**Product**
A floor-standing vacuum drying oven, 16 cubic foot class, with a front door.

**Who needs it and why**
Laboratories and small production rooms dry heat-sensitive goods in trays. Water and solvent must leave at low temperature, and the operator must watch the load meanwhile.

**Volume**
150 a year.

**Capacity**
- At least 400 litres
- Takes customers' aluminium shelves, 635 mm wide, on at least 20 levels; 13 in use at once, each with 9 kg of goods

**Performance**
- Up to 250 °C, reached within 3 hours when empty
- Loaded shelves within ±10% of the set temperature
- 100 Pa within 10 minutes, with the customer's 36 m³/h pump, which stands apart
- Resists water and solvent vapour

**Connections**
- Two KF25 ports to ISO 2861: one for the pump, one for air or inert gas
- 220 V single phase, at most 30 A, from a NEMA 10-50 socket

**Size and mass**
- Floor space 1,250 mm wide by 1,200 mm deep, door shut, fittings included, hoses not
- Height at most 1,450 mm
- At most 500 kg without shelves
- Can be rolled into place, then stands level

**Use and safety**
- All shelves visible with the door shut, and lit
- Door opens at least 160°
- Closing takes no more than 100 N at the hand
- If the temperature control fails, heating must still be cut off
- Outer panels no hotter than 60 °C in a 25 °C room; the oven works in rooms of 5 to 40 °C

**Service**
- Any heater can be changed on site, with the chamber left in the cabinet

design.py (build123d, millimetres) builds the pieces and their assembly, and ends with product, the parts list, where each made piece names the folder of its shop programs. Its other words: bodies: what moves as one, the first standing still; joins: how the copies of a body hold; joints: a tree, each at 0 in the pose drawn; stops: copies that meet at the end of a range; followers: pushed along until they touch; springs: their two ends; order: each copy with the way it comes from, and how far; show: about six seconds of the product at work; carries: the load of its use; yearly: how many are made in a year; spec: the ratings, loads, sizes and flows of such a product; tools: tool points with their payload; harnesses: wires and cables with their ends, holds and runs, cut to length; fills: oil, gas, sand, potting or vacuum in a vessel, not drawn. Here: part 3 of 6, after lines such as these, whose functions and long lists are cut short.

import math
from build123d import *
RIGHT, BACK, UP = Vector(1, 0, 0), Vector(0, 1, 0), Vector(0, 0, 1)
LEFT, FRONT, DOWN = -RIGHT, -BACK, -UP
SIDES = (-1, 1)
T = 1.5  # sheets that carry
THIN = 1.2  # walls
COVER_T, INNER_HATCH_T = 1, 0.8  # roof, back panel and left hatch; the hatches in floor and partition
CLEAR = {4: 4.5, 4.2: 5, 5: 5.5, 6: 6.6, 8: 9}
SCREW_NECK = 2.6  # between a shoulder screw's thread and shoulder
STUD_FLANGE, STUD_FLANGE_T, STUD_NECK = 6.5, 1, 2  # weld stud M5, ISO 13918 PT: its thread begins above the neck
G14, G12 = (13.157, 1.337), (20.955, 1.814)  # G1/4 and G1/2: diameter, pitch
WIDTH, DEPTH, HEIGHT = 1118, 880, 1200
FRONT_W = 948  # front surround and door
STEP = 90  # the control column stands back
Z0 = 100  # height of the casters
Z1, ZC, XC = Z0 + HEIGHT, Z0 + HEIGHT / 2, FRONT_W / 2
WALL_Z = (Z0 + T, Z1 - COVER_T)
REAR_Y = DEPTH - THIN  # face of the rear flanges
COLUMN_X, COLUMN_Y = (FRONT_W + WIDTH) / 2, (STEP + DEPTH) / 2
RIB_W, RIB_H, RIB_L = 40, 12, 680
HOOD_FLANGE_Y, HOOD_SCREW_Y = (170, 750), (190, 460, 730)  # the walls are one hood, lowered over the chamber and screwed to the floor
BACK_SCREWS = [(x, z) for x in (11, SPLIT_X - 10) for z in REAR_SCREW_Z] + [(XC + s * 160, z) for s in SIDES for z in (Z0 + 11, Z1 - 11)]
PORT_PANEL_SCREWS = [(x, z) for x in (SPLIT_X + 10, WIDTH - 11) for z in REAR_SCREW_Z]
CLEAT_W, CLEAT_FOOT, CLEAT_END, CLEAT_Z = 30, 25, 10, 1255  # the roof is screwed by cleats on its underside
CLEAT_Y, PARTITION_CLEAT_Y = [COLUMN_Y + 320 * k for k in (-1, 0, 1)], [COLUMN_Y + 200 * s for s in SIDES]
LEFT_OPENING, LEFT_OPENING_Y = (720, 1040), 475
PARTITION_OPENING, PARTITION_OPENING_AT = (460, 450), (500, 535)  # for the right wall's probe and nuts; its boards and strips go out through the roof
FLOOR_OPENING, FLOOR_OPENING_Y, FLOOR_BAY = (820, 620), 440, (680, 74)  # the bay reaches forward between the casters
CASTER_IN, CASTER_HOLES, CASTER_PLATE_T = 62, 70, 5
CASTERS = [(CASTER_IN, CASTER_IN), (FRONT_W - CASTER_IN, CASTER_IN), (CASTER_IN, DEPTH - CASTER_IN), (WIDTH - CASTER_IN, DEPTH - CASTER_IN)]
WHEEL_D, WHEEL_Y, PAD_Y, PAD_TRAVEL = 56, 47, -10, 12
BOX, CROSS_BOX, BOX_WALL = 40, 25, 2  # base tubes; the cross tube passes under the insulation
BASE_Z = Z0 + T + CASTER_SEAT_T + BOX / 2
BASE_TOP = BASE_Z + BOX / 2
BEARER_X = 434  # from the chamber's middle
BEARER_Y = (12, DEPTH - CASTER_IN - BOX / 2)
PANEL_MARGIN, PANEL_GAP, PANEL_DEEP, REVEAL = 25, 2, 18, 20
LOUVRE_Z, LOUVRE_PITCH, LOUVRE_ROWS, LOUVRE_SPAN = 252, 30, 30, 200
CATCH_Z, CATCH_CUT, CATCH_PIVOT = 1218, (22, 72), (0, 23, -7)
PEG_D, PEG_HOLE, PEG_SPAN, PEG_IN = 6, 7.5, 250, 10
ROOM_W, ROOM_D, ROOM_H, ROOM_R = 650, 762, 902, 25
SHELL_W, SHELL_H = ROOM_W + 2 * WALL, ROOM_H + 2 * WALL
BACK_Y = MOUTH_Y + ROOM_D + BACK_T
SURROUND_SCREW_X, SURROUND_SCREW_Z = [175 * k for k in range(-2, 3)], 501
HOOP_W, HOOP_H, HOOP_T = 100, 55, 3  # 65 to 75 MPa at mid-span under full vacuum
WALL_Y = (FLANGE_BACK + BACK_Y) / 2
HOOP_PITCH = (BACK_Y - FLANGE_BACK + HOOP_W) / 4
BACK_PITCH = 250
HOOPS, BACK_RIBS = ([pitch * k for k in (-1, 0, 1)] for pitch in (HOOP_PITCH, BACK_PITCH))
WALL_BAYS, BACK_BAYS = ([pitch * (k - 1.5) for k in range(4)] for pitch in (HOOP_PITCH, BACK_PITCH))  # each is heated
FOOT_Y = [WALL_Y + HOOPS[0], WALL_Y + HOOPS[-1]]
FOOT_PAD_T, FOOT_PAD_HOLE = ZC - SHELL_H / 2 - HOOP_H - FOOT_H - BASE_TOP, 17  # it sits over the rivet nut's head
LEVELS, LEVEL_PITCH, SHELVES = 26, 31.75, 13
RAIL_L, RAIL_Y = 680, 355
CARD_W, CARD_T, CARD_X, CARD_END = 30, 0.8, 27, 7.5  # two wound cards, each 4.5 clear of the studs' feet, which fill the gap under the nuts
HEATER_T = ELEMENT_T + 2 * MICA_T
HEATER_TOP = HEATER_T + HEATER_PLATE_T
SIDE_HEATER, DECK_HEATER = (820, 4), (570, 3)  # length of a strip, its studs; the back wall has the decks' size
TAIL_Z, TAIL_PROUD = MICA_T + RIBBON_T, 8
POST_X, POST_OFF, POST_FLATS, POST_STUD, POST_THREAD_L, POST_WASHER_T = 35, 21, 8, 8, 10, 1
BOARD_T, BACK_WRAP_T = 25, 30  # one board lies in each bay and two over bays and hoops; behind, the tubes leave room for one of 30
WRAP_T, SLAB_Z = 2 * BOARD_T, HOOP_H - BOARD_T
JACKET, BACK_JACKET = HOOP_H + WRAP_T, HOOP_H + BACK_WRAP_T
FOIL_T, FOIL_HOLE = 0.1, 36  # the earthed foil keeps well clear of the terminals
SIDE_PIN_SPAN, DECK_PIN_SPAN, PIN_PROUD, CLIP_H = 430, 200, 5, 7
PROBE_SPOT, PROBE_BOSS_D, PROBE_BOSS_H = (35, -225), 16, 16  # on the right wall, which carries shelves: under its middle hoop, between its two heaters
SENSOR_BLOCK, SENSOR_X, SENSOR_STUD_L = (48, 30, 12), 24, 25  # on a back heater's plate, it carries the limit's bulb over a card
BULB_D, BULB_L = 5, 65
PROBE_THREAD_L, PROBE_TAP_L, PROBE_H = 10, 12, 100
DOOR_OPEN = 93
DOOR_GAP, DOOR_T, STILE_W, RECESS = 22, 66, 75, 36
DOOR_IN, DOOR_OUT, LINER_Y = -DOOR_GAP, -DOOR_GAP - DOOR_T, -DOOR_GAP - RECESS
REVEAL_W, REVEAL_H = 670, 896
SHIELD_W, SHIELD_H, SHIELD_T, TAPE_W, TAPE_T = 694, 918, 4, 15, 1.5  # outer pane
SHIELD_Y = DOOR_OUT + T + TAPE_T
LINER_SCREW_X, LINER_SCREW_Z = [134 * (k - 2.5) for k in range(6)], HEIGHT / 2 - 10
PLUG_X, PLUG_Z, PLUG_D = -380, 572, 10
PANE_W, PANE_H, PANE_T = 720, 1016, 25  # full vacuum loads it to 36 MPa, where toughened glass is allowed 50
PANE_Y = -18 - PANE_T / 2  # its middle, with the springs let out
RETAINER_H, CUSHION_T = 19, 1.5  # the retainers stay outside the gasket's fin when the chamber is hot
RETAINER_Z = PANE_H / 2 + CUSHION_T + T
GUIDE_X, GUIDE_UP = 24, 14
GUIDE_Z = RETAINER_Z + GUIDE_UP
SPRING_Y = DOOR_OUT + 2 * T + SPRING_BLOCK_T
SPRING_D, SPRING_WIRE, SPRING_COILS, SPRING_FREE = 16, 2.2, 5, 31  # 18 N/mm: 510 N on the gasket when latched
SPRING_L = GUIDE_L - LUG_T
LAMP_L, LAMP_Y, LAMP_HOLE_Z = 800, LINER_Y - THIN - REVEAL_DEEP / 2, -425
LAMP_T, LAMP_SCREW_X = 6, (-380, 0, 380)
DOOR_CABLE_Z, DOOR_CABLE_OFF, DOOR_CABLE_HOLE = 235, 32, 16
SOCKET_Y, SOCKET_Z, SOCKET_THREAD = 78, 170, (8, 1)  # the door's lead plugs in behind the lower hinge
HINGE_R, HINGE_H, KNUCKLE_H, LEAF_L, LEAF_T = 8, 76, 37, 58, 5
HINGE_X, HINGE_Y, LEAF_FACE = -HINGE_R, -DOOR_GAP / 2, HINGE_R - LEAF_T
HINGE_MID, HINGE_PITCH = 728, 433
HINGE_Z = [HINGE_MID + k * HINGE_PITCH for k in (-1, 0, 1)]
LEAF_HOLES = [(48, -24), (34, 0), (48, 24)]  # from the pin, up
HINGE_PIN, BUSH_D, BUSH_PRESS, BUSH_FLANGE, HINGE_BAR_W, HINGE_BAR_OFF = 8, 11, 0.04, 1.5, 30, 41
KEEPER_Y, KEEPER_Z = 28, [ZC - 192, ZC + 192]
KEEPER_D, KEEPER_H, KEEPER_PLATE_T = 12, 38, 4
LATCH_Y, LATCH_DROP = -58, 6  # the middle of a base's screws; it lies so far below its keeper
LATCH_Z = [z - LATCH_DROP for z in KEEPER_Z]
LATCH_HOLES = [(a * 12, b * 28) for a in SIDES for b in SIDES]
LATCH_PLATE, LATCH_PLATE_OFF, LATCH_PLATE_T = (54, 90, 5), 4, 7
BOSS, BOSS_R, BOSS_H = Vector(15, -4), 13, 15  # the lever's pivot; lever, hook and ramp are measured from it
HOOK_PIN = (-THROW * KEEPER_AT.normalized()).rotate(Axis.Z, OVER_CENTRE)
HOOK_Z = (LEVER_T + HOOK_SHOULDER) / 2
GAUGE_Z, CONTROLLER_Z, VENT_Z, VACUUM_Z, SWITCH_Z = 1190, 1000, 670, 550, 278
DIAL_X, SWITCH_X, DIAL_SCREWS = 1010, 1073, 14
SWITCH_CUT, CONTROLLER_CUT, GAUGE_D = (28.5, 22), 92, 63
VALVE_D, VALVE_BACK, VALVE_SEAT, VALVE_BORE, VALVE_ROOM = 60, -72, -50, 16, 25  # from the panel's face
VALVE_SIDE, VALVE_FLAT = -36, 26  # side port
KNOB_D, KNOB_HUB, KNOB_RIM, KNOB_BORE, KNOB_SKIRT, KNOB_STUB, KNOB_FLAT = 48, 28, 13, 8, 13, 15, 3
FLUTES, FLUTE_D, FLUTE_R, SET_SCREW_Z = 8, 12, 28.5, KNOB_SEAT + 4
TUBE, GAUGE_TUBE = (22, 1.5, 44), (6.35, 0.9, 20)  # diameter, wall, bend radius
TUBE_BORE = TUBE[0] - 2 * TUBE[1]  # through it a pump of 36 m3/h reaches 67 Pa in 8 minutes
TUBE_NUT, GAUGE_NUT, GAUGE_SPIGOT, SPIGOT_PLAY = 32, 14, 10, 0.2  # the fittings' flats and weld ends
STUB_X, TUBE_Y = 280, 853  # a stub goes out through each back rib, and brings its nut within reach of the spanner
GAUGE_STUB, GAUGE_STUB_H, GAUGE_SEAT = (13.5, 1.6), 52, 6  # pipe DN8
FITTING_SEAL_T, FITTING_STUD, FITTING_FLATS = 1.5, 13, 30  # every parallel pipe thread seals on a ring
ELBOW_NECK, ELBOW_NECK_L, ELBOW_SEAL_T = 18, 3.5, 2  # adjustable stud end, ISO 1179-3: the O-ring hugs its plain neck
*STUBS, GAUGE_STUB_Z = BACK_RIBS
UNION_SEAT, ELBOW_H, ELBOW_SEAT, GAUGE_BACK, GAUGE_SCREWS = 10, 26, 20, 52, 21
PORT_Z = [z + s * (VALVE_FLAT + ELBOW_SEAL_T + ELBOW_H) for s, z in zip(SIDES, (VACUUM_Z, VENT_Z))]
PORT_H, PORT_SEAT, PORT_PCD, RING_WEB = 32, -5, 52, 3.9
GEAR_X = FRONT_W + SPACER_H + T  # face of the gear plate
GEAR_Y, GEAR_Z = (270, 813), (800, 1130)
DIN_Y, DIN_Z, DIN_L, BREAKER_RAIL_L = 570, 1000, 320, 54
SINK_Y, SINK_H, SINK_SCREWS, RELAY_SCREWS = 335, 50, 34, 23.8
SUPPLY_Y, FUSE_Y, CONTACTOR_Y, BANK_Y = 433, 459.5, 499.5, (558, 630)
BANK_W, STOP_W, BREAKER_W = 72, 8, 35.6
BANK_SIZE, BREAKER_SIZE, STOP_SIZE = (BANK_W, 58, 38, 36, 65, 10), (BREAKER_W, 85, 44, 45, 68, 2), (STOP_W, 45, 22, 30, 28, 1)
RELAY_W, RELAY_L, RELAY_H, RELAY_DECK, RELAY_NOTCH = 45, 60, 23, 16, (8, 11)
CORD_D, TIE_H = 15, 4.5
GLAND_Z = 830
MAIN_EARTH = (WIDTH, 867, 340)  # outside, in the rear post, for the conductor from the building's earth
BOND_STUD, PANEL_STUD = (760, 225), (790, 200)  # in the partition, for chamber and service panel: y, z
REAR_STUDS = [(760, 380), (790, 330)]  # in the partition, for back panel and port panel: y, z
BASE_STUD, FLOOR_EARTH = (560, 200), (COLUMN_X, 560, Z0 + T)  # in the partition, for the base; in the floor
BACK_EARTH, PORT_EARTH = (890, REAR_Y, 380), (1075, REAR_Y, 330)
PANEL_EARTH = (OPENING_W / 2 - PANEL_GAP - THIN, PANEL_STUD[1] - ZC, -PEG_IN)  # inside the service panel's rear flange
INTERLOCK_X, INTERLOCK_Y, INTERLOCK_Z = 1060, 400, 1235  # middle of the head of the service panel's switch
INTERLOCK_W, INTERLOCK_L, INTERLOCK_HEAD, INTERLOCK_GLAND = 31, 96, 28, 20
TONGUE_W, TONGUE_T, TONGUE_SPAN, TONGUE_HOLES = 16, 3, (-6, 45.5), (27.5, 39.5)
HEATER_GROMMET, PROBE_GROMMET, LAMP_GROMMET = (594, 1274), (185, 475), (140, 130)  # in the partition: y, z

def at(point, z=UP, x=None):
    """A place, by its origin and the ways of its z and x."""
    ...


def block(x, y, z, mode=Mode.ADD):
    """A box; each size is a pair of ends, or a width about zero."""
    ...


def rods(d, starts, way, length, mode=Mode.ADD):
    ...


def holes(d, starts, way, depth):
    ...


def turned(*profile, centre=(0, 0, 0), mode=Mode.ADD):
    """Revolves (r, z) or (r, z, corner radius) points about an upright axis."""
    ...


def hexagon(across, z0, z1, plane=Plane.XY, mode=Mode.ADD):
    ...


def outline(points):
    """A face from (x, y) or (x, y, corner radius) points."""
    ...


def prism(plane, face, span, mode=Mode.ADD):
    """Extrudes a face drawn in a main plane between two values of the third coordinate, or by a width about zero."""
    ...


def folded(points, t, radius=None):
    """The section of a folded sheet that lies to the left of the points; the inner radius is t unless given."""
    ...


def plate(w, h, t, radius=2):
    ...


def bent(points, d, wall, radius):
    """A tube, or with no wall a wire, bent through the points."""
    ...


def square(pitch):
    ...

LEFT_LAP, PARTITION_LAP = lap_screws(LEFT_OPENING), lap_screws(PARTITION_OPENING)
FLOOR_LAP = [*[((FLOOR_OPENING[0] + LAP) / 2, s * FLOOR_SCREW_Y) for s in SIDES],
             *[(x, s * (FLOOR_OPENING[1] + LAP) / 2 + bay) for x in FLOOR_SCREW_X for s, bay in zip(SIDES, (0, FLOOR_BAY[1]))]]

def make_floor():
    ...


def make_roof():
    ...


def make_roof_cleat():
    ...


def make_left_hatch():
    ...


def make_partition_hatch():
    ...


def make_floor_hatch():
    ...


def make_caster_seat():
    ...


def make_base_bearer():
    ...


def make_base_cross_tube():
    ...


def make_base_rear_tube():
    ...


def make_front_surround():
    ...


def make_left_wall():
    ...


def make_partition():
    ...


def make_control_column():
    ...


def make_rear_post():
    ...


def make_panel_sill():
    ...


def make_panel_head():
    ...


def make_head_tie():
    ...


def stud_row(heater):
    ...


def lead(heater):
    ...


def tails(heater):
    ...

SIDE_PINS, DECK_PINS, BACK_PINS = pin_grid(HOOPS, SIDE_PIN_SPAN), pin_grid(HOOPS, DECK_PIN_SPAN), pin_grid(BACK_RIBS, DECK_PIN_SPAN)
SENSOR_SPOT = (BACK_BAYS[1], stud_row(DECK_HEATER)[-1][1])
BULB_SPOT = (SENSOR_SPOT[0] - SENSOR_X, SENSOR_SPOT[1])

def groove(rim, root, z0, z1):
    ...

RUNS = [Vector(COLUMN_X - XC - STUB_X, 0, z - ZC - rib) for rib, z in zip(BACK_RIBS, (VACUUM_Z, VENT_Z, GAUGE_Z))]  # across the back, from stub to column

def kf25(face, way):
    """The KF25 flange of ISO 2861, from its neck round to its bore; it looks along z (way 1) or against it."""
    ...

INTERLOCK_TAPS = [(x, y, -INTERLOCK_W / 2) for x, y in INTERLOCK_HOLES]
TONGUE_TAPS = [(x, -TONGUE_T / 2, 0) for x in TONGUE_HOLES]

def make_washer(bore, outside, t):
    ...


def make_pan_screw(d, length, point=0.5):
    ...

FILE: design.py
def make_shoulder_screw(d, length):
    """ISO 7379; the shoulder is ground to f9."""
    (thread, head, high), m, shoulder = {8: (11, 13, 5.5), 10: (13, 16, 7)}[d], d / 2 - 1, d / 2 - 0.02
    with BuildPart() as screw:
        turned((0, -thread), (m, -thread), (m, -SCREW_NECK), (m - 0.7, -SCREW_NECK), (m - 0.7, 0), (shoulder, 0), (shoulder, length),
               (head / 2, length), (head / 2, length + high, 0.6), (0, length + high))
        hexagon(d / 2, length + 2.5, length + high, mode=Mode.SUBTRACT)
    return screw.part


def make_set_screw():
    with BuildPart() as screw:
        rods(4, [(0, 0)], DOWN, 10)
        hexagon(2, -3, 0, mode=Mode.SUBTRACT)
    return screw.part


def make_weld_stud(length):
    with BuildPart() as stud:
        turned((0, 0), (STUD_FLANGE / 2, 0), (STUD_FLANGE / 2, STUD_FLANGE_T), *groove(2.5, 2.2, STUD_FLANGE_T, STUD_NECK)[1:], (2.5, length - 0.5), (2, length), (0, length))
    return stud.part


def make_clinch_stud(length):
    with BuildPart() as stud:
        turned((0, 0), (2.5, 0), (2.5, length - 0.6), (1.9, length), (0, length))
    return stud.part


def make_flange_nut():
    with BuildPart() as nut:
        turned((0, 0), (5.9, 0), (5.9, 1), (4, 1.8), (0, 1.8))
        hexagon(8, 0, 5)
        Hole(2.5)
    return nut.part


def make_heater_nut():
    with BuildPart() as nut:
        rods(15, [(0, 0)], UP, 1.2)
        hexagon(8, 0, 5.5)
        Hole(2.5)
    return nut.part


def make_insulation_clip():
    with BuildPart() as clip:
        rods(30, [(0, 0)], UP, 0.5)
        Hole(1.5)
        prism(Plane.XZ, folded([(10, 0), (10, CLIP_H), (-10, CLIP_H), (-10, 0)], 0.5), 5)
    return clip.part


def make_rivet_nut():
    with BuildPart() as nut:
        turned((4, -16.5), (5.5, -16.5), (5.5, 0), (8, 0), (8, 1.5), (4.5, 1.5), (4.5, -6), (4, -6))
    return nut.part


def make_o_ring(bore, cord):
    with BuildPart() as ring:
        Torus((bore + cord) / 2, cord / 2)
    return ring.part


def make_pane_spring():
    return make_washer(SPRING_D - 2 * SPRING_WIRE, SPRING_D, SPRING_L)


def make_hinge_bush():
    with BuildPart() as bush:
        bore, seat = HINGE_PIN / 2 + 0.03, (BUSH_D + BUSH_PRESS) / 2
        turned((bore, -12), (seat, -12), (seat, 0), (7.5, 0), (7.5, BUSH_FLANGE), (bore, BUSH_FLANGE))
    return bush.part


def make_grommet(hole, bore, t):
    rim = hole / 2 + 1.5
    with BuildPart() as grommet:
        turned((bore / 2, -t - 1.5), (rim, -t - 1.5, 1), (rim, -t), (hole / 2, -t), (hole / 2, 0), (rim, 0), (rim, 1.5, 1), (bore / 2, 1.5))
    return grommet.part


def make_hole_plug():
    r = PLUG_D / 2
    with BuildPart() as plug:
        turned((0, 0), (r - 1, 0), (r - 1, -6), (r - 0.3, -6), (r + 0.4, -THIN), (r, -THIN), (r, 0), (r + 2, 0), (r + 2, 2, 1.5), (0, 2))
    return plug.part


def make_pane_buffer():
    with BuildPart() as buffer:
        turned((0, 0), (8, 0), (6.7, -6), (0, -6))
    return buffer.part


# ======================================================================== bought: casters and catches

def make_caster_plate():
    under = Z0 - CASTER_PLATE_T
    with BuildPart() as top:
        with BuildSketch(Plane.XY.offset(under)):
            RectangleRounded(90, 90, 8)
        extrude(amount=CASTER_PLATE_T)
        holes(CLEAR[8], [(a, b, Z0) for a, b in square(CASTER_HOLES)], DOWN, CASTER_PLATE_T)
        turned((0, 77), (12, 77), (12, 80), (8, 80), (8, 87), (35, 87), (35, under), (0, under))  # ball race and king pin
    return top.part


def make_caster_body():
    axle = (-15, WHEEL_Y, WHEEL_D / 2)
    with BuildPart() as body:
        turned((0, 14), (42, 14, 4), (42, 38, 6), (39, 46, 6), (37, 87, 4), (8.1, 87), (8.1, 80.1), (12.2, 80.1), (12.2, 76.5), (0, 76.5))
        prism(Plane.YZ, outline([(20, 16), (WHEEL_Y + 13, 16, 12), (WHEEL_Y + 8, 62, 15), (30, 80), (20, 80)]), 42)  # fork
        holes(WHEEL_D + 3, [axle], RIGHT, 30)
        rods(10, [axle], RIGHT, 30)
        turned((0, 0), (28.5, 0), (28.5, 22), (6, 22), (6, 50), (28.5, 50), (28.5, 74), (0, 74), centre=(0, PAD_Y, 0), mode=Mode.SUBTRACT)
        block(28, (-50, 0), (50, 74), Mode.SUBTRACT)  # windows to the thumbwheel
        block(100, (-19, 7), (50, 74), Mode.SUBTRACT)
    return body.part


def make_caster_wheel():
    with BuildPart() as wheel:
        turned((5.05, -14.8), (WHEEL_D / 2, -14.8, 4), (WHEEL_D / 2, 14.8, 4), (5.05, 14.8))
    return wheel.part


def make_caster_thumbwheel():
    under = 50 + PAD_TRAVEL
    with BuildPart() as wheel:
        turned((0, 18), (6, 18), (6, under), (27, under), (27, 74), (0, 74))
        hexagon(19, 10, 18)
        holes(9, [Vector(28, 0, under).rotate(Axis.Z, 30 * k) for k in range(12)], UP, 12)
    return wheel.part


def make_caster_pad():
    with BuildPart() as pad:
        turned((0, 4), (27.5, 4, 3), (27.5, 21, 2), (6, 21), (6, 10), (0, 10))
        hexagon(19, 10, 18, mode=Mode.SUBTRACT)
    return pad.part


def make_catch_housing():
    w, h = CATCH_CUT
    with BuildPart() as housing:
        plate(w + 6, h + 8, 2, 5)
        prism(Plane.YZ, outline([(0.1 - h / 2, 0), (0.1 - h / 2, -THIN), (2.5 - h / 2, -16), (h / 2 - 0.1, -16), (h / 2 - 0.1, 0)]), w - 0.2)
        for s in SIDES:  # snap wedges
            prism(Plane.XZ, outline([(s * (w / 2 - 1), -THIN), (s * (w / 2 + 0.6), -THIN), (s * (w / 2 - 1), -12)]), (-20, 10))
        block(18, 64, (-14, 2), Mode.SUBTRACT)
        block(18, (0, 32), (-16, 0), Mode.SUBTRACT)
        block(18, (-18, -12), (-14, -1))  # the lever's rest
        holes(4.1, [Vector(CATCH_PIVOT) + LEFT * w / 2], RIGHT, w)
    return housing.part


def make_catch_lever():
    _, y, z = CATCH_PIVOT
    with BuildPart() as lever:
        block(17.6, (-22, y), (-1, 2))
        rods(17.9, [(-8.8, y, z)], RIGHT, 17.6)
        rods(4, [(-10.8, y, z)], RIGHT, 21.6)
        block(12, (y - 3, y + 3), (-REVEAL - 3, z))
        block(12, (y, y + 29), (-REVEAL - 3, -REVEAL))  # pawl, behind the panel head's lip
    return lever.part


# ======================================================================== bought: fittings

def tube_end(seat, tube, across, plane=Plane.XY):
    """The nut and bore of a compression fitting whose tube bottoms at seat."""
    hexagon(across, seat + 6, seat + 0.8 * across + 2, plane)
    holes(tube[0], [plane.offset(seat).origin], plane.z_dir, 40)


def make_gauge_wall_union():
    with BuildPart() as union:
        rods(GAUGE_SPIGOT, [(0, 0)], DOWN, 4)
        rods(GAUGE_SPIGOT + 3, [(0, 0)], UP, GAUGE_SEAT + 6)
        tube_end(GAUGE_SEAT, GAUGE_TUBE, GAUGE_NUT)
        Hole(GAUGE_TUBE[0] / 2 - GAUGE_TUBE[1])
    return union.part


def make_wall_elbow():
    ports = [Plane((0, 0, 0), z_dir=way) for way in (DOWN, BACK)]
    with BuildPart() as elbow:
        Box(FITTING_FLATS, FITTING_FLATS, FITTING_FLATS)
        for port in ports:
            rods(TUBE[0] + 6, [port.origin], port.z_dir, ELBOW_SEAT + 6)
            tube_end(ELBOW_SEAT, TUBE, TUBE_NUT, port)
        holes(TUBE_BORE, [(0, 0, TUBE[0] / 2)], DOWN, 40)
        holes(TUBE_BORE - 0.5, [(0, 0)], BACK, 40)
    return elbow.part


def make_valve_union():
    with BuildPart() as union:
        rods(G12[0], [(0, 0)], DOWN, FITTING_STUD)
        hexagon(FITTING_FLATS, 0, 9)
        rods(TUBE[0] + 6, [(0, 0)], UP, UNION_SEAT + 6)
        tube_end(UNION_SEAT, TUBE, TUBE_NUT)
        Hole(VALVE_BORE / 2)
    return union.part


def make_valve_elbow():
    outlet = Plane((0, 0, ELBOW_H), z_dir=RIGHT)
    with BuildPart() as elbow:
        turned((0, -FITTING_STUD), (G12[0] / 2, -FITTING_STUD), *groove(G12[0] / 2, ELBOW_NECK / 2, -ELBOW_NECK_L, 0), (G12[0] / 2, ELBOW_H), (0, ELBOW_H))
        hexagon(FITTING_FLATS, 0, 7)  # lock nut
        block(FITTING_FLATS, FITTING_FLATS, (ELBOW_H - FITTING_FLATS / 2, ELBOW_H + FITTING_FLATS / 2))
        rods(TUBE[0] + 6, [outlet.origin], RIGHT, ELBOW_SEAT + 6)
        tube_end(ELBOW_SEAT, TUBE, TUBE_NUT, outlet)
        holes(ELBOW_NECK - 4, [(0, 0, -FITTING_STUD)], UP, FITTING_STUD + ELBOW_H + 9)
        holes(VALVE_BORE - 0.5, [outlet.origin], RIGHT, 40)
    return elbow.part


def make_gauge_union():
    with BuildPart() as union:
        hexagon(19, -12, 6)
        rods(11, [(0, 0)], UP, UNION_SEAT + 6)
        tube_end(UNION_SEAT, GAUGE_TUBE, GAUGE_NUT)
        holes(G14[0], [(0, 0)], DOWN, 12)
        Hole(2.2)
    return union.part


def make_centring_ring():
    with BuildPart() as ring:
        Cylinder(13, 8)
        Cylinder(14, RING_WEB)
        Hole(12)
    return ring.part


def make_kf_clamp(side):
    """One jaw of the hinged clamp: that on side -1 carries the bolt."""
    with BuildPart() as clamp:
        Cylinder(27.5, 16)
        block((20, 41.5), 18, 16)  # lugs
        block((-32, -20), 8, 16)
        rods(12, [(-31.5, 0, -8)], UP, 16)  # hinge
        turned((0, -8), (16, -8), (16, -6.04), (21, -4.7), (21, 4.7), (16, 6.04), (16, 8), (0, 8), mode=Mode.SUBTRACT)
        block((0, 50), 2, 16, Mode.SUBTRACT)
        block(100, (0, -side * 30), 16, Mode.SUBTRACT)
        if side < 0:
            rods(5, [(35.5, -25, 0)], BACK, 38)
            rods(11, [(35.5, -17, 0)], BACK, 8)
            block((34, 37), (-23, -13), 26)  # wings
        else:
            holes(5, [(35.5, 0, 0)], BACK, 9)  # M5
    return clamp.part


def make_hose_nozzle():
    with BuildPart() as nozzle:
        turned(*kf25(0, -1), (10, 8), (10, 45), (12.5, 45, 1), (12.5, 14), (14, 14))
    return nozzle.part


def make_inlet_filter():
    with BuildPart() as cup:
        turned(*kf25(0, -1), (12, 42), (0, 42), (0, 45), (19, 45, 2), (19, 18), (14, 18))
        holes(6, [(0, 0, 45)] + [Vector(8, 0, 45).rotate(Axis.Z, 60 * k) for k in range(6)], DOWN, 3)
    return cup.part


# ======================================================================== bought: instruments

def make_gauge_case():
    r = GAUGE_D / 2
    with BuildPart() as case:
        turned((0, -GAUGE_BACK), (G14[0] / 2, -GAUGE_BACK), (G14[0] / 2, -26), (r, -26, 2), (r, 0), (37, 0), (37, 7, 5), (r - 2.5, 7), (r - 2.5, 5.5),
               (r - 1, 5.5), (r - 1, 3.5), (r - 2.5, 3.5), (r - 2.5, -4), (0, -4))
        block(14, 14, (-38, -26))
        holes(4, [(0, 0, -GAUGE_BACK)], UP, 24)
        holes(2.1, [(0, 0, -4)], DOWN, 6)
        holes(4, [(s * GAUGE_SCREWS, 0, -26) for s in SIDES], UP, 6.5)  # M4
    return case.part


def make_gauge_dial():
    with BuildPart() as dial:
        rods(GAUGE_D - 5, [(0, 0, -4)], UP, 1)
        Hole(1.5)
        with BuildSketch(Plane.XY.offset(-3)):  # 0 to 30 inHg
            with PolarLocations(25.5, 31, -45, 270, endpoint=True):
                Rectangle(3, 0.5)
            with PolarLocations(24, 7, -45, 270, endpoint=True):
                Rectangle(6, 0.9)
        extrude(amount=-0.3, mode=Mode.SUBTRACT)
    return dial.part


def make_gauge_needle():
    with BuildPart() as needle:
        prism(Plane.XY, Rot(0, 0, -45) * outline([(-10, -1.8), (24, -0.3), (24, 0.3), (-10, 1.8)]), (-1.5, -1))
        turned((0, -10), (1, -10), (1, -2.9), (3.5, -2.9), (3.5, -0.5), (0, -0.5))
    return needle.part


def make_gauge_clamp():
    r = GAUGE_D / 2 + 3
    with BuildPart() as clamp:
        prism(Plane.XZ, folded([(-r, -T), (-r, -27.5), (r, -27.5), (r, -T)], T), 24)
        block(14.2, 14.2, (-30, -20), Mode.SUBTRACT)
        holes(CLEAR[4], [(s * GAUGE_SCREWS, 0) for s in SIDES], DOWN, 30)
    return clamp.part


def make_controller_case():
    body = CONTROLLER_CUT - 0.6
    with BuildPart() as case:
        block(96, 96, (0, 6))
        chamfer(case.edges().group_by(Axis.Z)[-1], 1.5)
        block(68, (-10, 34), (5.4, 6), Mode.SUBTRACT)
        block(body, body, (-80, 0))
        with Locations((0, 0, -80)):  # pockets of the screw terminals
            with GridLocations(body - 12, 7.6, 2, 10):
                Box(8, 6.4, 4, mode=Mode.SUBTRACT)
    return case.part


def make_controller_display():
    with BuildPart() as display:
        block(68, (-10, 34), (5.4, 5.9))
    return display.part


def make_controller_key():
    with BuildPart() as key:
        turned((0, 0), (4.5, 0), (4.5, 0.8, 0.5), (0, 0.8))
    return key.part


def make_controller_clamp():
    body = CONTROLLER_CUT - 0.6
    with BuildPart() as clamp:
        block(body + 4, body + 4, (-T - 10, -T))
        block(body / 2, body + 3, (-T - 28, -T))
        block(body, body, (-40, 0), Mode.SUBTRACT)
    return clamp.part


def make_thermostat_body():
    with BuildPart() as body:
        block(44, 36, (-27, 0))
        fillet(body.edges().filter_by(Axis.Z), 3)
        holes(24, [(0, 0, -22)], DOWN, 3)
        holes(6, [(0, 0, -22)], DOWN, 5)
        with Locations((-10, 22, -21), (10, 22, -21)):
            Box(6.3, 9, 0.8)  # push-on terminals
        holes(4, [(s * DIAL_SCREWS, 0) for s in SIDES], DOWN, 6.5)  # M4
        holes(6.1, [(0, 0)], DOWN, 8)
    return body.part


def make_thermostat_spindle():
    with BuildPart() as spindle:
        rods(6, [(0, 0, -8)], UP, 26)
        block(6, (1.6, 3), (6, 18), Mode.SUBTRACT)
    return spindle.part


def make_thermostat_bulb():
    x, y, back = XC + BULB_SPOT[1] - DIAL_X, ZC + BULB_SPOT[0] - SWITCH_Z, STEP + T - TUBE_Y
    tip = STEP + T - BACK_Y - HEATER_TOP
    with BuildPart() as bulb:
        rods(24, [(0, 0, -22)], DOWN, 3)  # diaphragm
        rods(6, [(0, 0, -22)], DOWN, 8)
        bent([(0, 0, -30), (0, 0, back), (x, 0, back), (x, y, back), (x, y, tip)], 1.5, 0, 15)
        rods(BULB_D, [(x, y, tip)], DOWN, BULB_L)
    return bulb.part


def make_thermostat_knob():
    with BuildPart() as knob:
        turned((20, 2), (26, 2), (25, 8, 1), (19, 9), (18, 14, 2), (0, 14), (0, 6), (20, 6))
        prism(Plane.XY, Rot(0, 0, 20) * outline([(-19, -5, 3), (19, -5, 3), (19, 5, 3), (-19, 5, 3)]), (8, 23))
        with BuildSketch(Plane.XY.offset(6)):
            Circle(3)
            with Locations((0, 3.1)):
                Rectangle(6, 3, mode=Mode.SUBTRACT)
        extrude(amount=12, mode=Mode.SUBTRACT)
        with BuildSketch(Plane.XY.offset(7.7)):  # 50 to 350 C
            with PolarLocations(22.5, 13, -45, 270, endpoint=True):
                Rectangle(3, 0.7)
        extrude(amount=2, mode=Mode.SUBTRACT)
    return knob.part

def make_switch_housing():
    w, h = SWITCH_CUT
    with BuildPart() as housing:
        plate(32, 26, 2.2, 1)
        block(w - 0.3, h - 0.3, (-17, 0))
        for s in SIDES:  # snap wedges
            prism(Plane.XZ, outline([(s * (w / 2 - 0.5), -T), (s * (w / 2 + 0.5), -T), (s * (w / 2 - 0.5), -11)]), 10)
        block(w - 4.3, h - 2.7, (-5.6, 3), Mode.SUBTRACT)
        holes(1.3, [(0, -10.6, 1.1)], BACK, 21.2)
        with Locations((0, 0, -21.5)):
            with GridLocations(12, 11, 2, 2):
                Box(0.8, 6.3, 9)  # push-on terminals
    return housing.part


def make_switch_rocker():
    r = SWITCH_CUT[0] / 2 - 2.3
    with BuildPart() as rocker:
        prism(Plane.XZ, outline([(-r, -2), (r, -2), (r, 3.1), (0, 1.4), (-r, 3.1)]), 19)
        rods(2 * r, [(0, -10, 0)], BACK, 20, Mode.INTERSECT)
        rods(1.2, [(0, -10.5, 0)], BACK, 21)
    return rocker.part


def make_probe():
    with BuildPart() as probe:
        turned((0, -PROBE_THREAD_L), (4, -PROBE_THREAD_L), (4, 0), (6, 0), (6, 3), (4, 3), (4, PROBE_H), (0, PROBE_H))
        hexagon(13, PROBE_H - 10, PROBE_H - 4)
    return probe.part


# ======================================================================== bought: switchgear

def make_din_rail(length, screws):
    with BuildPart() as rail:
        prism(Plane.YZ, folded([(-17.5, 6.5), (-13.5, 6.5), (-13.5, 0), (13.5, 0), (13.5, 6.5), (17.5, 6.5)], 1, 0.8), length)
        holes(CLEAR[4.2], [(s * screws, 0) for s in SIDES], UP, 1)
    return rail.part


def make_din_device(w, h, shoulder, nose, deep, poles):
    """A housing for the 35 mm rail, whose foot lies at z = 0; terminals at both ends of y, their screws sunk out of a finger's reach."""
    well = min(7, w / poles - 2)
    screws = [((k + 0.5) * w / poles - w / 2, s * (h + nose) / 4, shoulder + 3.5) for k in range(poles) for s in SIDES]
    with BuildPart() as device:
        block(w, h, (2, shoulder + 7.5))
        block(w, nose, (2, deep + 7.5))
        block(w, 32, (0, 7.5), Mode.SUBTRACT)
        block(w, 35, (6.5, 7.5), Mode.SUBTRACT)
        holes(well, screws, UP, 4)
        with Locations(*screws):
            Box(well - 1, 0.8, 2, mode=Mode.SUBTRACT)
    return device.part


def make_breaker():
    with BuildPart() as breaker:
        add(make_din_device(*BREAKER_SIZE))
        block(BREAKER_W - 4, (2, 10), (75, 84))  # toggle
    return breaker.part


def make_relay_sink():
    with BuildPart() as sink:
        block(80, 100, (0, 3))
        block(50, 100, (SINK_H - 8, SINK_H))
        with Locations((0, 0, SINK_H / 2)):
            with GridLocations(8, 0, 7, 1):
                Box(2, 100, SINK_H)
        holes(CLEAR[4.2], [(s * SINK_SCREWS, 0) for s in SIDES], UP, 3)
        holes(4, [(0, s * RELAY_SCREWS, SINK_H) for s in SIDES], DOWN, 8)  # M4
    return sink.part


def make_relay():
    with BuildPart() as relay:
        plate(RELAY_W, RELAY_L, RELAY_H)
        for s in SIDES:
            block(11, (s * 18, s * RELAY_L), (3, RELAY_H), Mode.SUBTRACT)
            block(RELAY_W, (s * 19, s * RELAY_L), (RELAY_DECK, RELAY_H), Mode.SUBTRACT)  # terminal decks
            block((s * (RELAY_W / 2 - 0.8), s * RELAY_W), 20, RELAY_NOTCH, Mode.SUBTRACT)  # for the cover's barbs
        holes(CLEAR[4], [(0, s * RELAY_SCREWS) for s in SIDES], UP, 3)
    return relay.part


def make_relay_cover():
    side, (tip, barb) = RELAY_W / 2, RELAY_NOTCH
    with BuildPart() as cover:
        prism(Plane.XZ, outline([(side, RELAY_H), (side, barb), (side - 0.6, barb), (side, tip), (side + THIN, tip), (side + THIN, RELAY_H)]), 19.6)
        mirror(about=Plane.YZ)
        block(RELAY_W + 2 * THIN, RELAY_L, (RELAY_H, RELAY_H + THIN))
    return cover.part


def make_interlock_switch():
    neck, foot = -INTERLOCK_HEAD / 2, INTERLOCK_HEAD / 2 - INTERLOCK_L
    with BuildPart() as switch:
        block(INTERLOCK_W, INTERLOCK_HEAD, INTERLOCK_W)
        block(INTERLOCK_W, (foot, neck - 1), INTERLOCK_W)
        fillet(switch.edges().filter_by(Axis.Z), 2)
        block(INTERLOCK_W - 4, (neck - 1, neck), INTERLOCK_W - 4)
        block((TONGUE_SPAN[0] - 3, INTERLOCK_W), TONGUE_T + 4, TONGUE_W + 4, Mode.SUBTRACT)
        holes(CLEAR[4], INTERLOCK_TAPS, UP, INTERLOCK_W)
        rods(20, [(0, foot)], FRONT, INTERLOCK_GLAND)
        hexagon(22, 8 - foot, 16 - foot, Plane.XZ)
    return switch.part


def make_interlock_tongue():
    with BuildPart() as tongue:
        block(TONGUE_SPAN, TONGUE_T, TONGUE_W)
        chamfer(tongue.edges().filter_by(Axis.Y), 2)
        block((TONGUE_SPAN[0] + 4, TONGUE_SPAN[0] + 12), TONGUE_T, TONGUE_W / 2, Mode.SUBTRACT)  # turns the switch's cam
        holes(CLEAR[4], TONGUE_TAPS, BACK, TONGUE_T)
    return tongue.part


def make_cord_gland():
    with BuildPart() as gland:
        turned((0, -9), (12.5, -9), (12.5, 0), (14, 0), (14, 30, 5), (0, 30))
        hexagon(29, 0, 6)
        hexagon(29, 11, 23)
        Hole(CORD_D / 2)
    return gland.part


def make_gland_nut():
    with BuildPart() as nut:
        hexagon(32, 0, 6)
        Hole(12.5)
    return nut.part


def make_mains_plug():
    with BuildPart() as plug:
        turned((0, 0), (30, 0, 6), (30, 30, 2), (0, 30))
        rods(CORD_D + 7, [(0, 0, 13)], RIGHT, 60)
        with Locations(Pos(-16, 0, 45), *[Pos(9, s * 14, 45) * Rot(0, 0, s * 30) for s in SIDES]):
            Box(11.5, 2.5, 30)
    return plug.part


def make_tie_mount():
    with BuildPart() as mount:
        plate(19, 19, 1.2)
        block(9, 8, (0, TIE_H))
        block(5, 8, (1.2, 3), Mode.SUBTRACT)
    return mount.part


def make_lamp():
    with BuildPart() as lamp:
        prism(Plane.YZ, outline([(-6, 0), (6, 0), (6, LAMP_T, 2), (-6, LAMP_T, 2)]), LAMP_L)
        holes(3.4, along(LAMP_SCREW_X), UP, LAMP_T)
    return lamp.part


def make_small_screw(length):
    with BuildPart() as screw:
        turned((0, -length), (0.3, -length), (1.45, 2.3 - length), (1.45, 0), (2.75, 0), (2.75, 2.4, 1.2), (0, 2.4))
        block(3, 0.7, (1, 3), Mode.SUBTRACT)
        block(0.7, 3, (1, 3), Mode.SUBTRACT)
    return screw.part


def make_light_socket():
    with BuildPart() as socket:
        turned((0, -13), (3.25, -13), (3.25, -8), (4, -8), (4, 0), (5, 0), (5, 2), (2.85, 2), (2.85, -7.5), (1, -7.5), (1, 0), (0, 0))
    return socket.part


def make_socket_nut():
    with BuildPart() as nut:
        hexagon(11, 0, 2)
        Hole(SOCKET_THREAD[0] / 2)
    return nut.part


# ======================================================================== places

def on(frames, spots, z=0):
    """Each of the (x, y) spots on each of the frames, z above it."""
    return [frame * Pos(x, y, z) for frame in frames for x, y in spots]


def above(frames, z):
    return on(frames, [(0, 0)], z)


def along(xs):
    return [(x, 0) for x in xs]


def behind(place):
    return place.position.Y > BACK_Y - 1


def jacket(place):
    """How far the insulation stands out from the wall that this place is on."""
    return BACK_JACKET if behind(place) else JACKET


HERE = Location()
CHAMBER = Pos(XC, 0, ZC)
SWING = Pos(HINGE_X, HINGE_Y, 0) * Rot(0, 0, -DOOR_OPEN) * Pos(-HINGE_X, -HINGE_Y, 0)
DOOR = SWING * CHAMBER
DOOR_ENDS = [DOOR, DOOR * Rot(0, 180, 0)]  # top and latch side; bottom and hinge side
PANEL = at((WIDTH, COLUMN_Y, ZC), RIGHT, BACK)

# base and cabinet
CASTER_AT = on([HERE], CASTERS)
CASTER_WASHERS = [p * Rot(180, 0, 0) for p in on(CASTER_AT, square(CASTER_HOLES), Z0 - CASTER_PLATE_T)]
WHEELS = [p * at((0, WHEEL_Y, WHEEL_D / 2), RIGHT) for p in CASTER_AT]
PADS = on(CASTER_AT, [(0, PAD_Y)])
BEARERS = [at((XC + s * BEARER_X, 0, BASE_Z), UP, BACK) for s in SIDES]
FEET = [at((XC + s * BEARER_X, y, BASE_TOP), UP, RIGHT * s) for s in SIDES for y in FOOT_Y]
LEFT_HATCH, FLOOR_HATCH = at((0, LEFT_OPENING_Y, ZC), LEFT, FRONT), at((XC, FLOOR_OPENING_Y, Z0), DOWN, RIGHT)
FLOOR_HALVES = [FLOOR_HATCH, FLOOR_HATCH * Pos(0, 0, INNER_HATCH_T) * Rot(0, 180, 0)]
FLOOR_HATCH_SCREWS = on([FLOOR_HATCH], [(s * x, y) for s in SIDES for x, y in FLOOR_LAP], INNER_HATCH_T)
PARTITION_HATCH = at((FRONT_W, *PARTITION_OPENING_AT), RIGHT, BACK)
RIBS = [*[at((XC + s * 160, COLUMN_Y, WALL_Z[1]), DOWN, BACK) for s in SIDES], at((XC, T + 0.5 + RIB_W / 2, WALL_Z[1]), DOWN, RIGHT),  # the third backs the surround's upper edge
        *[at((0, LEFT_OPENING_Y, ZC + s * 200), RIGHT, BACK) for s in SIDES], at((XC, FLOOR_OPENING_Y - FLOOR_BAY[1] / 2, Z0), UP, BACK)]
CLEATS = [*[at((THIN, y, CLEAT_Z), LEFT, FRONT) for y in CLEAT_Y], *[at((FRONT_W - THIN, y, CLEAT_Z), RIGHT, BACK) for y in PARTITION_CLEAT_Y]]
HEAD_CLEATS = [at((WIDTH - REVEAL, y, CLEAT_Z), RIGHT, BACK) for y in CLEAT_Y[::2]]
ROOF_SCREWS = above(CLEATS, THIN) + above(HEAD_CLEATS, T)
PEGS = [at((WIDTH - PEG_IN, COLUMN_Y + s * PEG_SPAN, Z0 + PANEL_MARGIN - T)) for s in SIDES]
CATCHES = on([PANEL], [(s * LOUVRE_SPAN, CATCH_Z - ZC) for s in SIDES])
COVER_SCREWS = [at((x, REAR_Y + t, z), BACK) for t, spots in ((COVER_T, BACK_SCREWS), (THIN, PORT_PANEL_SCREWS)) for x, z in spots]
WALL_SCREWS = [at((0, y, Z0 + 11), LEFT) for y in HOOD_SCREW_Y]
PARTITION_SCREWS = [at((FRONT_W + 11, y, WALL_Z[0] + THIN)) for y in HOOD_SCREW_Y]
SURROUND_WASHERS = [at((XC + x, 0, ZC + s * SURROUND_SCREW_Z), FRONT) for s in SIDES for x in SURROUND_SCREW_X]
HEAT_BREAKS = [at((XC, T, ZC + s * SURROUND_SCREW_Z), BACK, RIGHT) for s in SIDES]

# the chamber's five walls: z points out of each, y along its heaters
SIDE_WALLS = [CHAMBER * at((s * SHELL_W / 2, WALL_Y, 0), RIGHT * s, BACK * s) for s in SIDES]  # left, right
DECKS = [CHAMBER * at((0, WALL_Y, -s * SHELL_H / 2), DOWN * s, BACK * s) for s in SIDES]  # top, bottom
BACK_WALL = CHAMBER * at((0, BACK_Y, 0), BACK, UP)
SIDE_HEATERS, DECK_HEATERS = on(SIDE_WALLS, along(WALL_BAYS)), on(DECKS, along(WALL_BAYS))
BACK_HEATERS = on([BACK_WALL], along(BACK_BAYS))
SHORT_HEATERS = DECK_HEATERS + BACK_HEATERS
HEATER_AT = [(p, size) for places, size in ((SIDE_HEATERS, SIDE_HEATER), (SHORT_HEATERS, DECK_HEATER)) for p in places]
SENSOR_STUD = BACK_WALL * Pos(*SENSOR_SPOT)
SENSORS = SENSOR_STUD * Pos(0, 0, HEATER_TOP)
HEATER_STUDS = [stud for p, size in HEATER_AT for stud in on([p], stud_row(size)) if (stud.position - SENSOR_STUD.position).length > 1]
SHELL_STUDS = [stud for stud in HEATER_STUDS if not behind(stud)]
HEATER_NUTS = above(HEATER_STUDS, HEATER_TOP) + above([SENSORS], SENSOR_BLOCK[2])
SLEEVES = [p * Pos(0, lead(size), HEATER_T) for p, size in HEATER_AT]
TERMINALS = [p * Pos(0, lead(size), jacket(p) + POST_WASHER_T) for p, size in HEATER_AT]
HOOPED = len(SIDE_HEATERS + DECK_HEATERS)  # the strips on the four hooped walls
BRACKETS, BACK_BRACKETS = on(TERMINALS[:HOOPED:2], [(HOOP_PITCH / 2, 0)]), on(TERMINALS[HOOPED::2], [(BACK_PITCH / 2, 0)])
POST_TOPS, BACK_POST_TOPS = (on(places, [(s * POST_X, -POST_OFF) for s in SIDES], -POST_WASHER_T) for places in (BRACKETS, BACK_BRACKETS))
POST_WASHERS = POST_TOPS + BACK_POST_TOPS
HEATER_PINS = [pin for p, size in HEATER_AT for pin in on([p], tails(size), TAIL_Z)]
CARDS = along(s * CARD_X for s in SIDES)
UPRIGHTS, BEAMS, BACK_RIB_AT = on(SIDE_WALLS, along(HOOPS)), on(DECKS, along(HOOPS)), on([BACK_WALL], along(BACK_RIBS))
SIDE_SLABS, DECK_SLABS = (above([p for p in places if p.position.Y < WALL_Y + HOOP_PITCH], SLAB_Z) for places in (SIDE_HEATERS, DECK_HEATERS))
REAR_SIDE_SLABS, REAR_DECK_SLABS = ([wall * Pos(WALL_BAYS[-1], 0, z) for z in (-across - HOOP_H, SLAB_Z)] for wall, across in ((SIDE_WALLS[1], SHELL_W), (DECKS[1], SHELL_H)))
LAYERS = (HOOP_H, HOOP_H + BOARD_T)  # inner and outer board
SIDE_UNDERLAYS, SIDE_WRAPS = ([SIDE_WALLS[1] * Pos(0, 0, z) for z in (-SHELL_W - level - BOARD_T, level)] for level in LAYERS)
TOP_WRAPS, BOTTOM_WRAPS = [DECKS[1] * Pos(0, 0, -SHELL_H - z - BOARD_T) for z in LAYERS], [DECKS[1] * Pos(0, 0, z) for z in LAYERS]
SIDE_FOILS = [SIDE_WALLS[1] * Pos(0, 0, z) for z in (-SHELL_W - JACKET - FOIL_T, JACKET)]
HOOP_PINS, RIB_PINS = on(SIDE_WALLS, SIDE_PINS, HOOP_H) + on(DECKS, DECK_PINS, HOOP_H), on([BACK_WALL], BACK_PINS, HOOP_H)
PINS = HOOP_PINS + RIB_PINS
CLIPS = [p * Pos(0, 0, jacket(p) - HOOP_H + FOIL_T) * Rot(0, 0, 90 if abs(p.position.Y - WALL_Y) < 1 else 0) for p in PINS]  # their bridges lie along the loom
*WALL_STUBS, GAUGE_STUB_AT = on([BACK_WALL], [(z, STUB_X) for z in (*STUBS, GAUGE_STUB_Z)])
LINES = [CHAMBER * at((STUB_X, 0, z), run.cross(BACK), run) for z, run in zip(BACK_RIBS, RUNS)]
PROBE_BOSS = SIDE_WALLS[1] * Pos(*PROBE_SPOT)
PROBE = PROBE_BOSS * Pos(0, 0, PROBE_BOSS_H)
RACKS = [CHAMBER * at((s * ROOM_W / 2, RAIL_Y, 0), LEFT * s, FRONT * s) for s in SIDES]
RAILS = on(RACKS, [(0, (k - (LEVELS - 1) / 2) * LEVEL_PITCH) for k in range(LEVELS)])

# door
HINGES = [Pos(HINGE_X, HINGE_Y, z) for z in HINGE_Z]
DOOR_LEAVES = [SWING * p for p in HINGES]
BUSHES = [p * at((0, 0, s * KNUCKLE_H / 2), UP * s) for p in DOOR_LEAVES for s in SIDES]
HINGE_BARS = [at((T, HINGE_Y, HINGE_MID), RIGHT, BACK), SWING * at((T, HINGE_Y, HINGE_MID), RIGHT, FRONT)]
HINGE_SCREWS = [p * at((LEAF_FACE, s * a, b), LEFT) for s, leaves in ((1, HINGES), (-1, DOOR_LEAVES)) for p in leaves for a, b in LEAF_HOLES]
KEEPERS = [at((FRONT_W, KEEPER_Y, z), RIGHT, BACK) for z in KEEPER_Z]
LATCHES = [SWING * at((FRONT_W, LATCH_Y, z), RIGHT, BACK) for z in LATCH_Z]
LEVERS = on(LATCHES, [(BOSS.X, BOSS.Y)], BOSS_H)
HOOKS = above(LEVERS, HOOK_Z)
HOOK_PINS = [p * at(HOOK_PIN, DOWN) for p in HOOKS]
LATCH_SCREWS = on(KEEPERS, LATCH_HOLES, KEEPER_PLATE_T) + on(LATCHES, LATCH_HOLES, LATCH_PLATE_T)
STILE_CAPS = on(DOOR_ENDS, [(s * (XC - (STILE_W + T) / 2), (DOOR_IN + DOOR_OUT + T) / 2) for s in SIDES], HEIGHT / 2 - THIN)
SPRING_SEATS = [p * at((0, SPRING_Y, GUIDE_Z), BACK, RIGHT) for p in DOOR_ENDS]
GUIDES = on(SPRING_SEATS, along([-GUIDE_X, GUIDE_X]))
RETAINERS, LUGS = (on(DOOR_ENDS, [(0, y)], RETAINER_Z) for y in (PANE_Y, SPRING_Y + SPRING_L))
LINER = DOOR * at((0, LINER_Y, 0), BACK, RIGHT)
LINER_SCREWS = on([LINER], [(x, s * LINER_SCREW_Z) for s in SIDES for x in LINER_SCREW_X])
BUFFERS = [p * at((s * (PANE_W / 2 - 20), LINER_Y, RETAINER_Z - RETAINER_H / 2 - 1), FRONT) for p in DOOR_ENDS for s in SIDES]
SHIELD = DOOR * at((0, SHIELD_Y, 0), BACK, RIGHT)
TAPES = [SHIELD * Pos(0, 0, z) for z in (-TAPE_T, SHIELD_T)]
LAMPS = [DOOR * at((s * REVEAL_W / 2, LAMP_Y, 0), LEFT * s, UP) for s in SIDES]
LAMP_GROMMETS = on(LAMPS, [(LAMP_HOLE_Z, 0)])
LAMP_SCREWS = on(LAMPS, along(LAMP_SCREW_X), LAMP_T)
SOCKET, DOOR_GROMMET = at((0, SOCKET_Y, SOCKET_Z), LEFT, UP), SWING * at((0, HINGE_Y - DOOR_CABLE_OFF, DOOR_CABLE_Z), LEFT)

# controls and pipework: vacuum first, then vent
GAUGE, CONTROLLER = (at((COLUMN_X, STEP, z), FRONT, RIGHT) for z in (GAUGE_Z, CONTROLLER_Z))
DIAL, SWITCH = at((DIAL_X, STEP + T, SWITCH_Z), FRONT, RIGHT), at((SWITCH_X, STEP, SWITCH_Z), FRONT, RIGHT)
ROCKER = SWITCH * Pos(0, 0, 1.1)
VALVES = [at((COLUMN_X, STEP, VACUUM_Z), FRONT, DOWN), at((COLUMN_X, STEP, VENT_Z), FRONT, UP)]
VALVE_UNIONS = [p * at((0, 0, VALVE_BACK - FITTING_SEAL_T), DOWN) for p in VALVES]
ELBOWS = [p * at((VALVE_FLAT + ELBOW_SEAL_T, 0, VALVE_SIDE), RIGHT, DOWN) for p in VALVES]
GAUGE_STEM = GAUGE * at((0, 0, -GAUGE_BACK), DOWN)
SET_SCREWS = [p * at((KNOB_FLAT + 10, 0, SET_SCREW_Z), RIGHT) for p in VALVES]
PORTS = [at((COLUMN_X, DEPTH, z), BACK, UP) for z in PORT_Z]
PORT_SCREWS = [p * Rot(0, 0, 120 * k) * Pos(PORT_PCD / 2, 0, 4) for p in PORTS for k in range(3)]
KF_JOINTS = above(PORTS, PORT_H + RING_WEB / 2)

# electrics
GLAND = at((COLUMN_X, DEPTH, GLAND_Z), BACK)
GEAR = at((GEAR_X, 0, DIN_Z), RIGHT, BACK)
PARTITION = at((FRONT_W, 0, 0), RIGHT, BACK)
BREAKER = at((COLUMN_X, GEAR_Y[1], DIN_Z), BACK, LEFT)
RELAY = GEAR * Pos(SINK_Y, 0, SINK_H)
DIN_SCREWS, BREAKER_SCREWS = DIN_L / 2 - 20, BREAKER_RAIL_L / 2 - 10
GEAR_SCREWS = on([GEAR], along(DIN_Y + s * DIN_SCREWS for s in SIDES), 1) + on([GEAR], along(SINK_Y + s * SINK_SCREWS for s in SIDES), 3)
BREAKER_RAIL_SCREWS = on([BREAKER], along(s * BREAKER_SCREWS for s in SIDES), 1)
END_STOPS = on([GEAR], along([SUPPLY_Y - 9 - STOP_W / 2, BANK_Y[1] + (BANK_W + STOP_W) / 2])) + on([BREAKER], along(s * (BREAKER_W + STOP_W) / 2 for s in SIDES))
EARTHS = [at(MAIN_EARTH, RIGHT), at((FRONT_W - THIN, *BOND_STUD), LEFT), PARTITION * Pos(*PANEL_STUD), PANEL * at(PANEL_EARTH, LEFT),
          at((FRONT_W - THIN, *REAR_STUDS[0]), LEFT), PARTITION * Pos(*REAR_STUDS[1]), at(BACK_EARTH, FRONT), at(PORT_EARTH, FRONT),
          PARTITION * Pos(*BASE_STUD), at(FLOOR_EARTH)]
EARTH_SHEETS = [T, *[THIN] * 5, COVER_T, THIN, THIN, T]
CHAMBER_STUD = FEET[3] * at((-20, BOX / 2, FOOT_PAD_T + 11), BACK)
CHAMBER_EARTH = CHAMBER_STUD * Pos(0, 0, STUD_NECK)  # on a washer, which fills the neck
INTERLOCK = at((INTERLOCK_X, INTERLOCK_Y, INTERLOCK_Z), FRONT, RIGHT)
PLUG = Pos(100, DEPTH + 50, 0)
TIES = {  # name: the copy that carries the mount, and its place; x runs along the wires
    **{f"control {k}": ("Partition-1", at((FRONT_W, 230, z), RIGHT, UP)) for k, z in enumerate((400, 610, 820), 1)},
    "control 4": ("Gear plate-1", GEAR * Pos(380, -130)),
    "interlock tie": ("Gear plate-1", GEAR * at((394, 20, 0), UP, BACK)),
    **{f"power {k}": ("Gear plate-1", GEAR * Pos(y, 110)) for k, y in enumerate((730, 560), 1)},
    **{f"probe {k}": ("Partition-1", at((FRONT_W, PROBE_GROMMET[0], z), RIGHT, UP)) for k, z in enumerate((610, 820), 1)},
    "supply tie": ("Gear plate-1", GEAR * Pos(360, 110)),
    **{f"lamp {k}": ("Partition-1", at((FRONT_W, LAMP_GROMMET[0], z), RIGHT, DOWN)) for k, z in enumerate((1000, 750, 500, 250), 1)},
    "lamp 5": ("Front surround-1", at((FRONT_W - T, 60, LAMP_GROMMET[1]), LEFT, FRONT)),
    **{f"lamp {k}": ("Front surround-1", at((x, T, LAMP_GROMMET[1]), BACK, LEFT)) for k, x in enumerate((860, 610, 360, 110), 6)},
    **{f"door {k}": ("Door skin-1", DOOR * at((x, DOOR_OUT + T, -475), BACK, RIGHT)) for k, x in enumerate((-370, -35, 300), 1)},
}
TIE_MOUNTS = [place for _, place in TIES.values()]


def each(piece, places):
    return [place * piece for place in places]


if __name__ == "__main__":
    assembly = Compound(children=[
        HERE * make_floor(),  # Floor-1
        *each(make_caster_seat(), above(CASTER_AT, Z0 + T)),  # Caster seat
        *each(make_base_bearer(), BEARERS),  # Base bearer
        Pos(XC, BEARER_Y[0] + CROSS_BOX / 2, BASE_Z - (BOX - CROSS_BOX) / 2) * make_base_cross_tube(),  # Base cross tube-1
        Pos(0, DEPTH - CASTER_IN, BASE_Z) * make_base_rear_tube(),  # Base rear tube-1
        HERE * make_front_surround(),  # Front surround-1
        HERE * make_left_wall(),  # Left wall-1
        HERE * make_partition(),  # Partition-1
        HERE * make_control_column(),  # Control column-1
        HERE * make_rear_post(),  # Rear post-1
        HERE * make_panel_sill(),  # Panel sill-1
        HERE * make_panel_head(),  # Panel head-1
        HERE * make_head_tie(),  # Head tie-1
        HERE * make_roof(),  # Roof-1
        *each(make_roof_cleat(), CLEATS + HEAD_CLEATS),  # Roof cleat
        *each(make_pan_screw(4.2, 9.5, 3.4), ROOF_SCREWS),  # Roof screw
        LEFT_HATCH * make_left_hatch(),  # Left hatch-1
        *each(make_pan_screw(4.2, 9.5, 3.4), on([LEFT_HATCH], LEFT_LAP, COVER_T)),  # Left hatch screw
        PARTITION_HATCH * make_partition_hatch(),  # Partition hatch-1
        *each(make_pan_screw(4.2, 9.5, 3.4), on([PARTITION_HATCH], PARTITION_LAP, INNER_HATCH_T)),  # Partition hatch screw
        *each(make_floor_hatch(), FLOOR_HALVES),  # Floor hatch
        *each(make_pan_screw(4.2, 9.5, 3.4), FLOOR_HATCH_SCREWS),  # Floor hatch screw
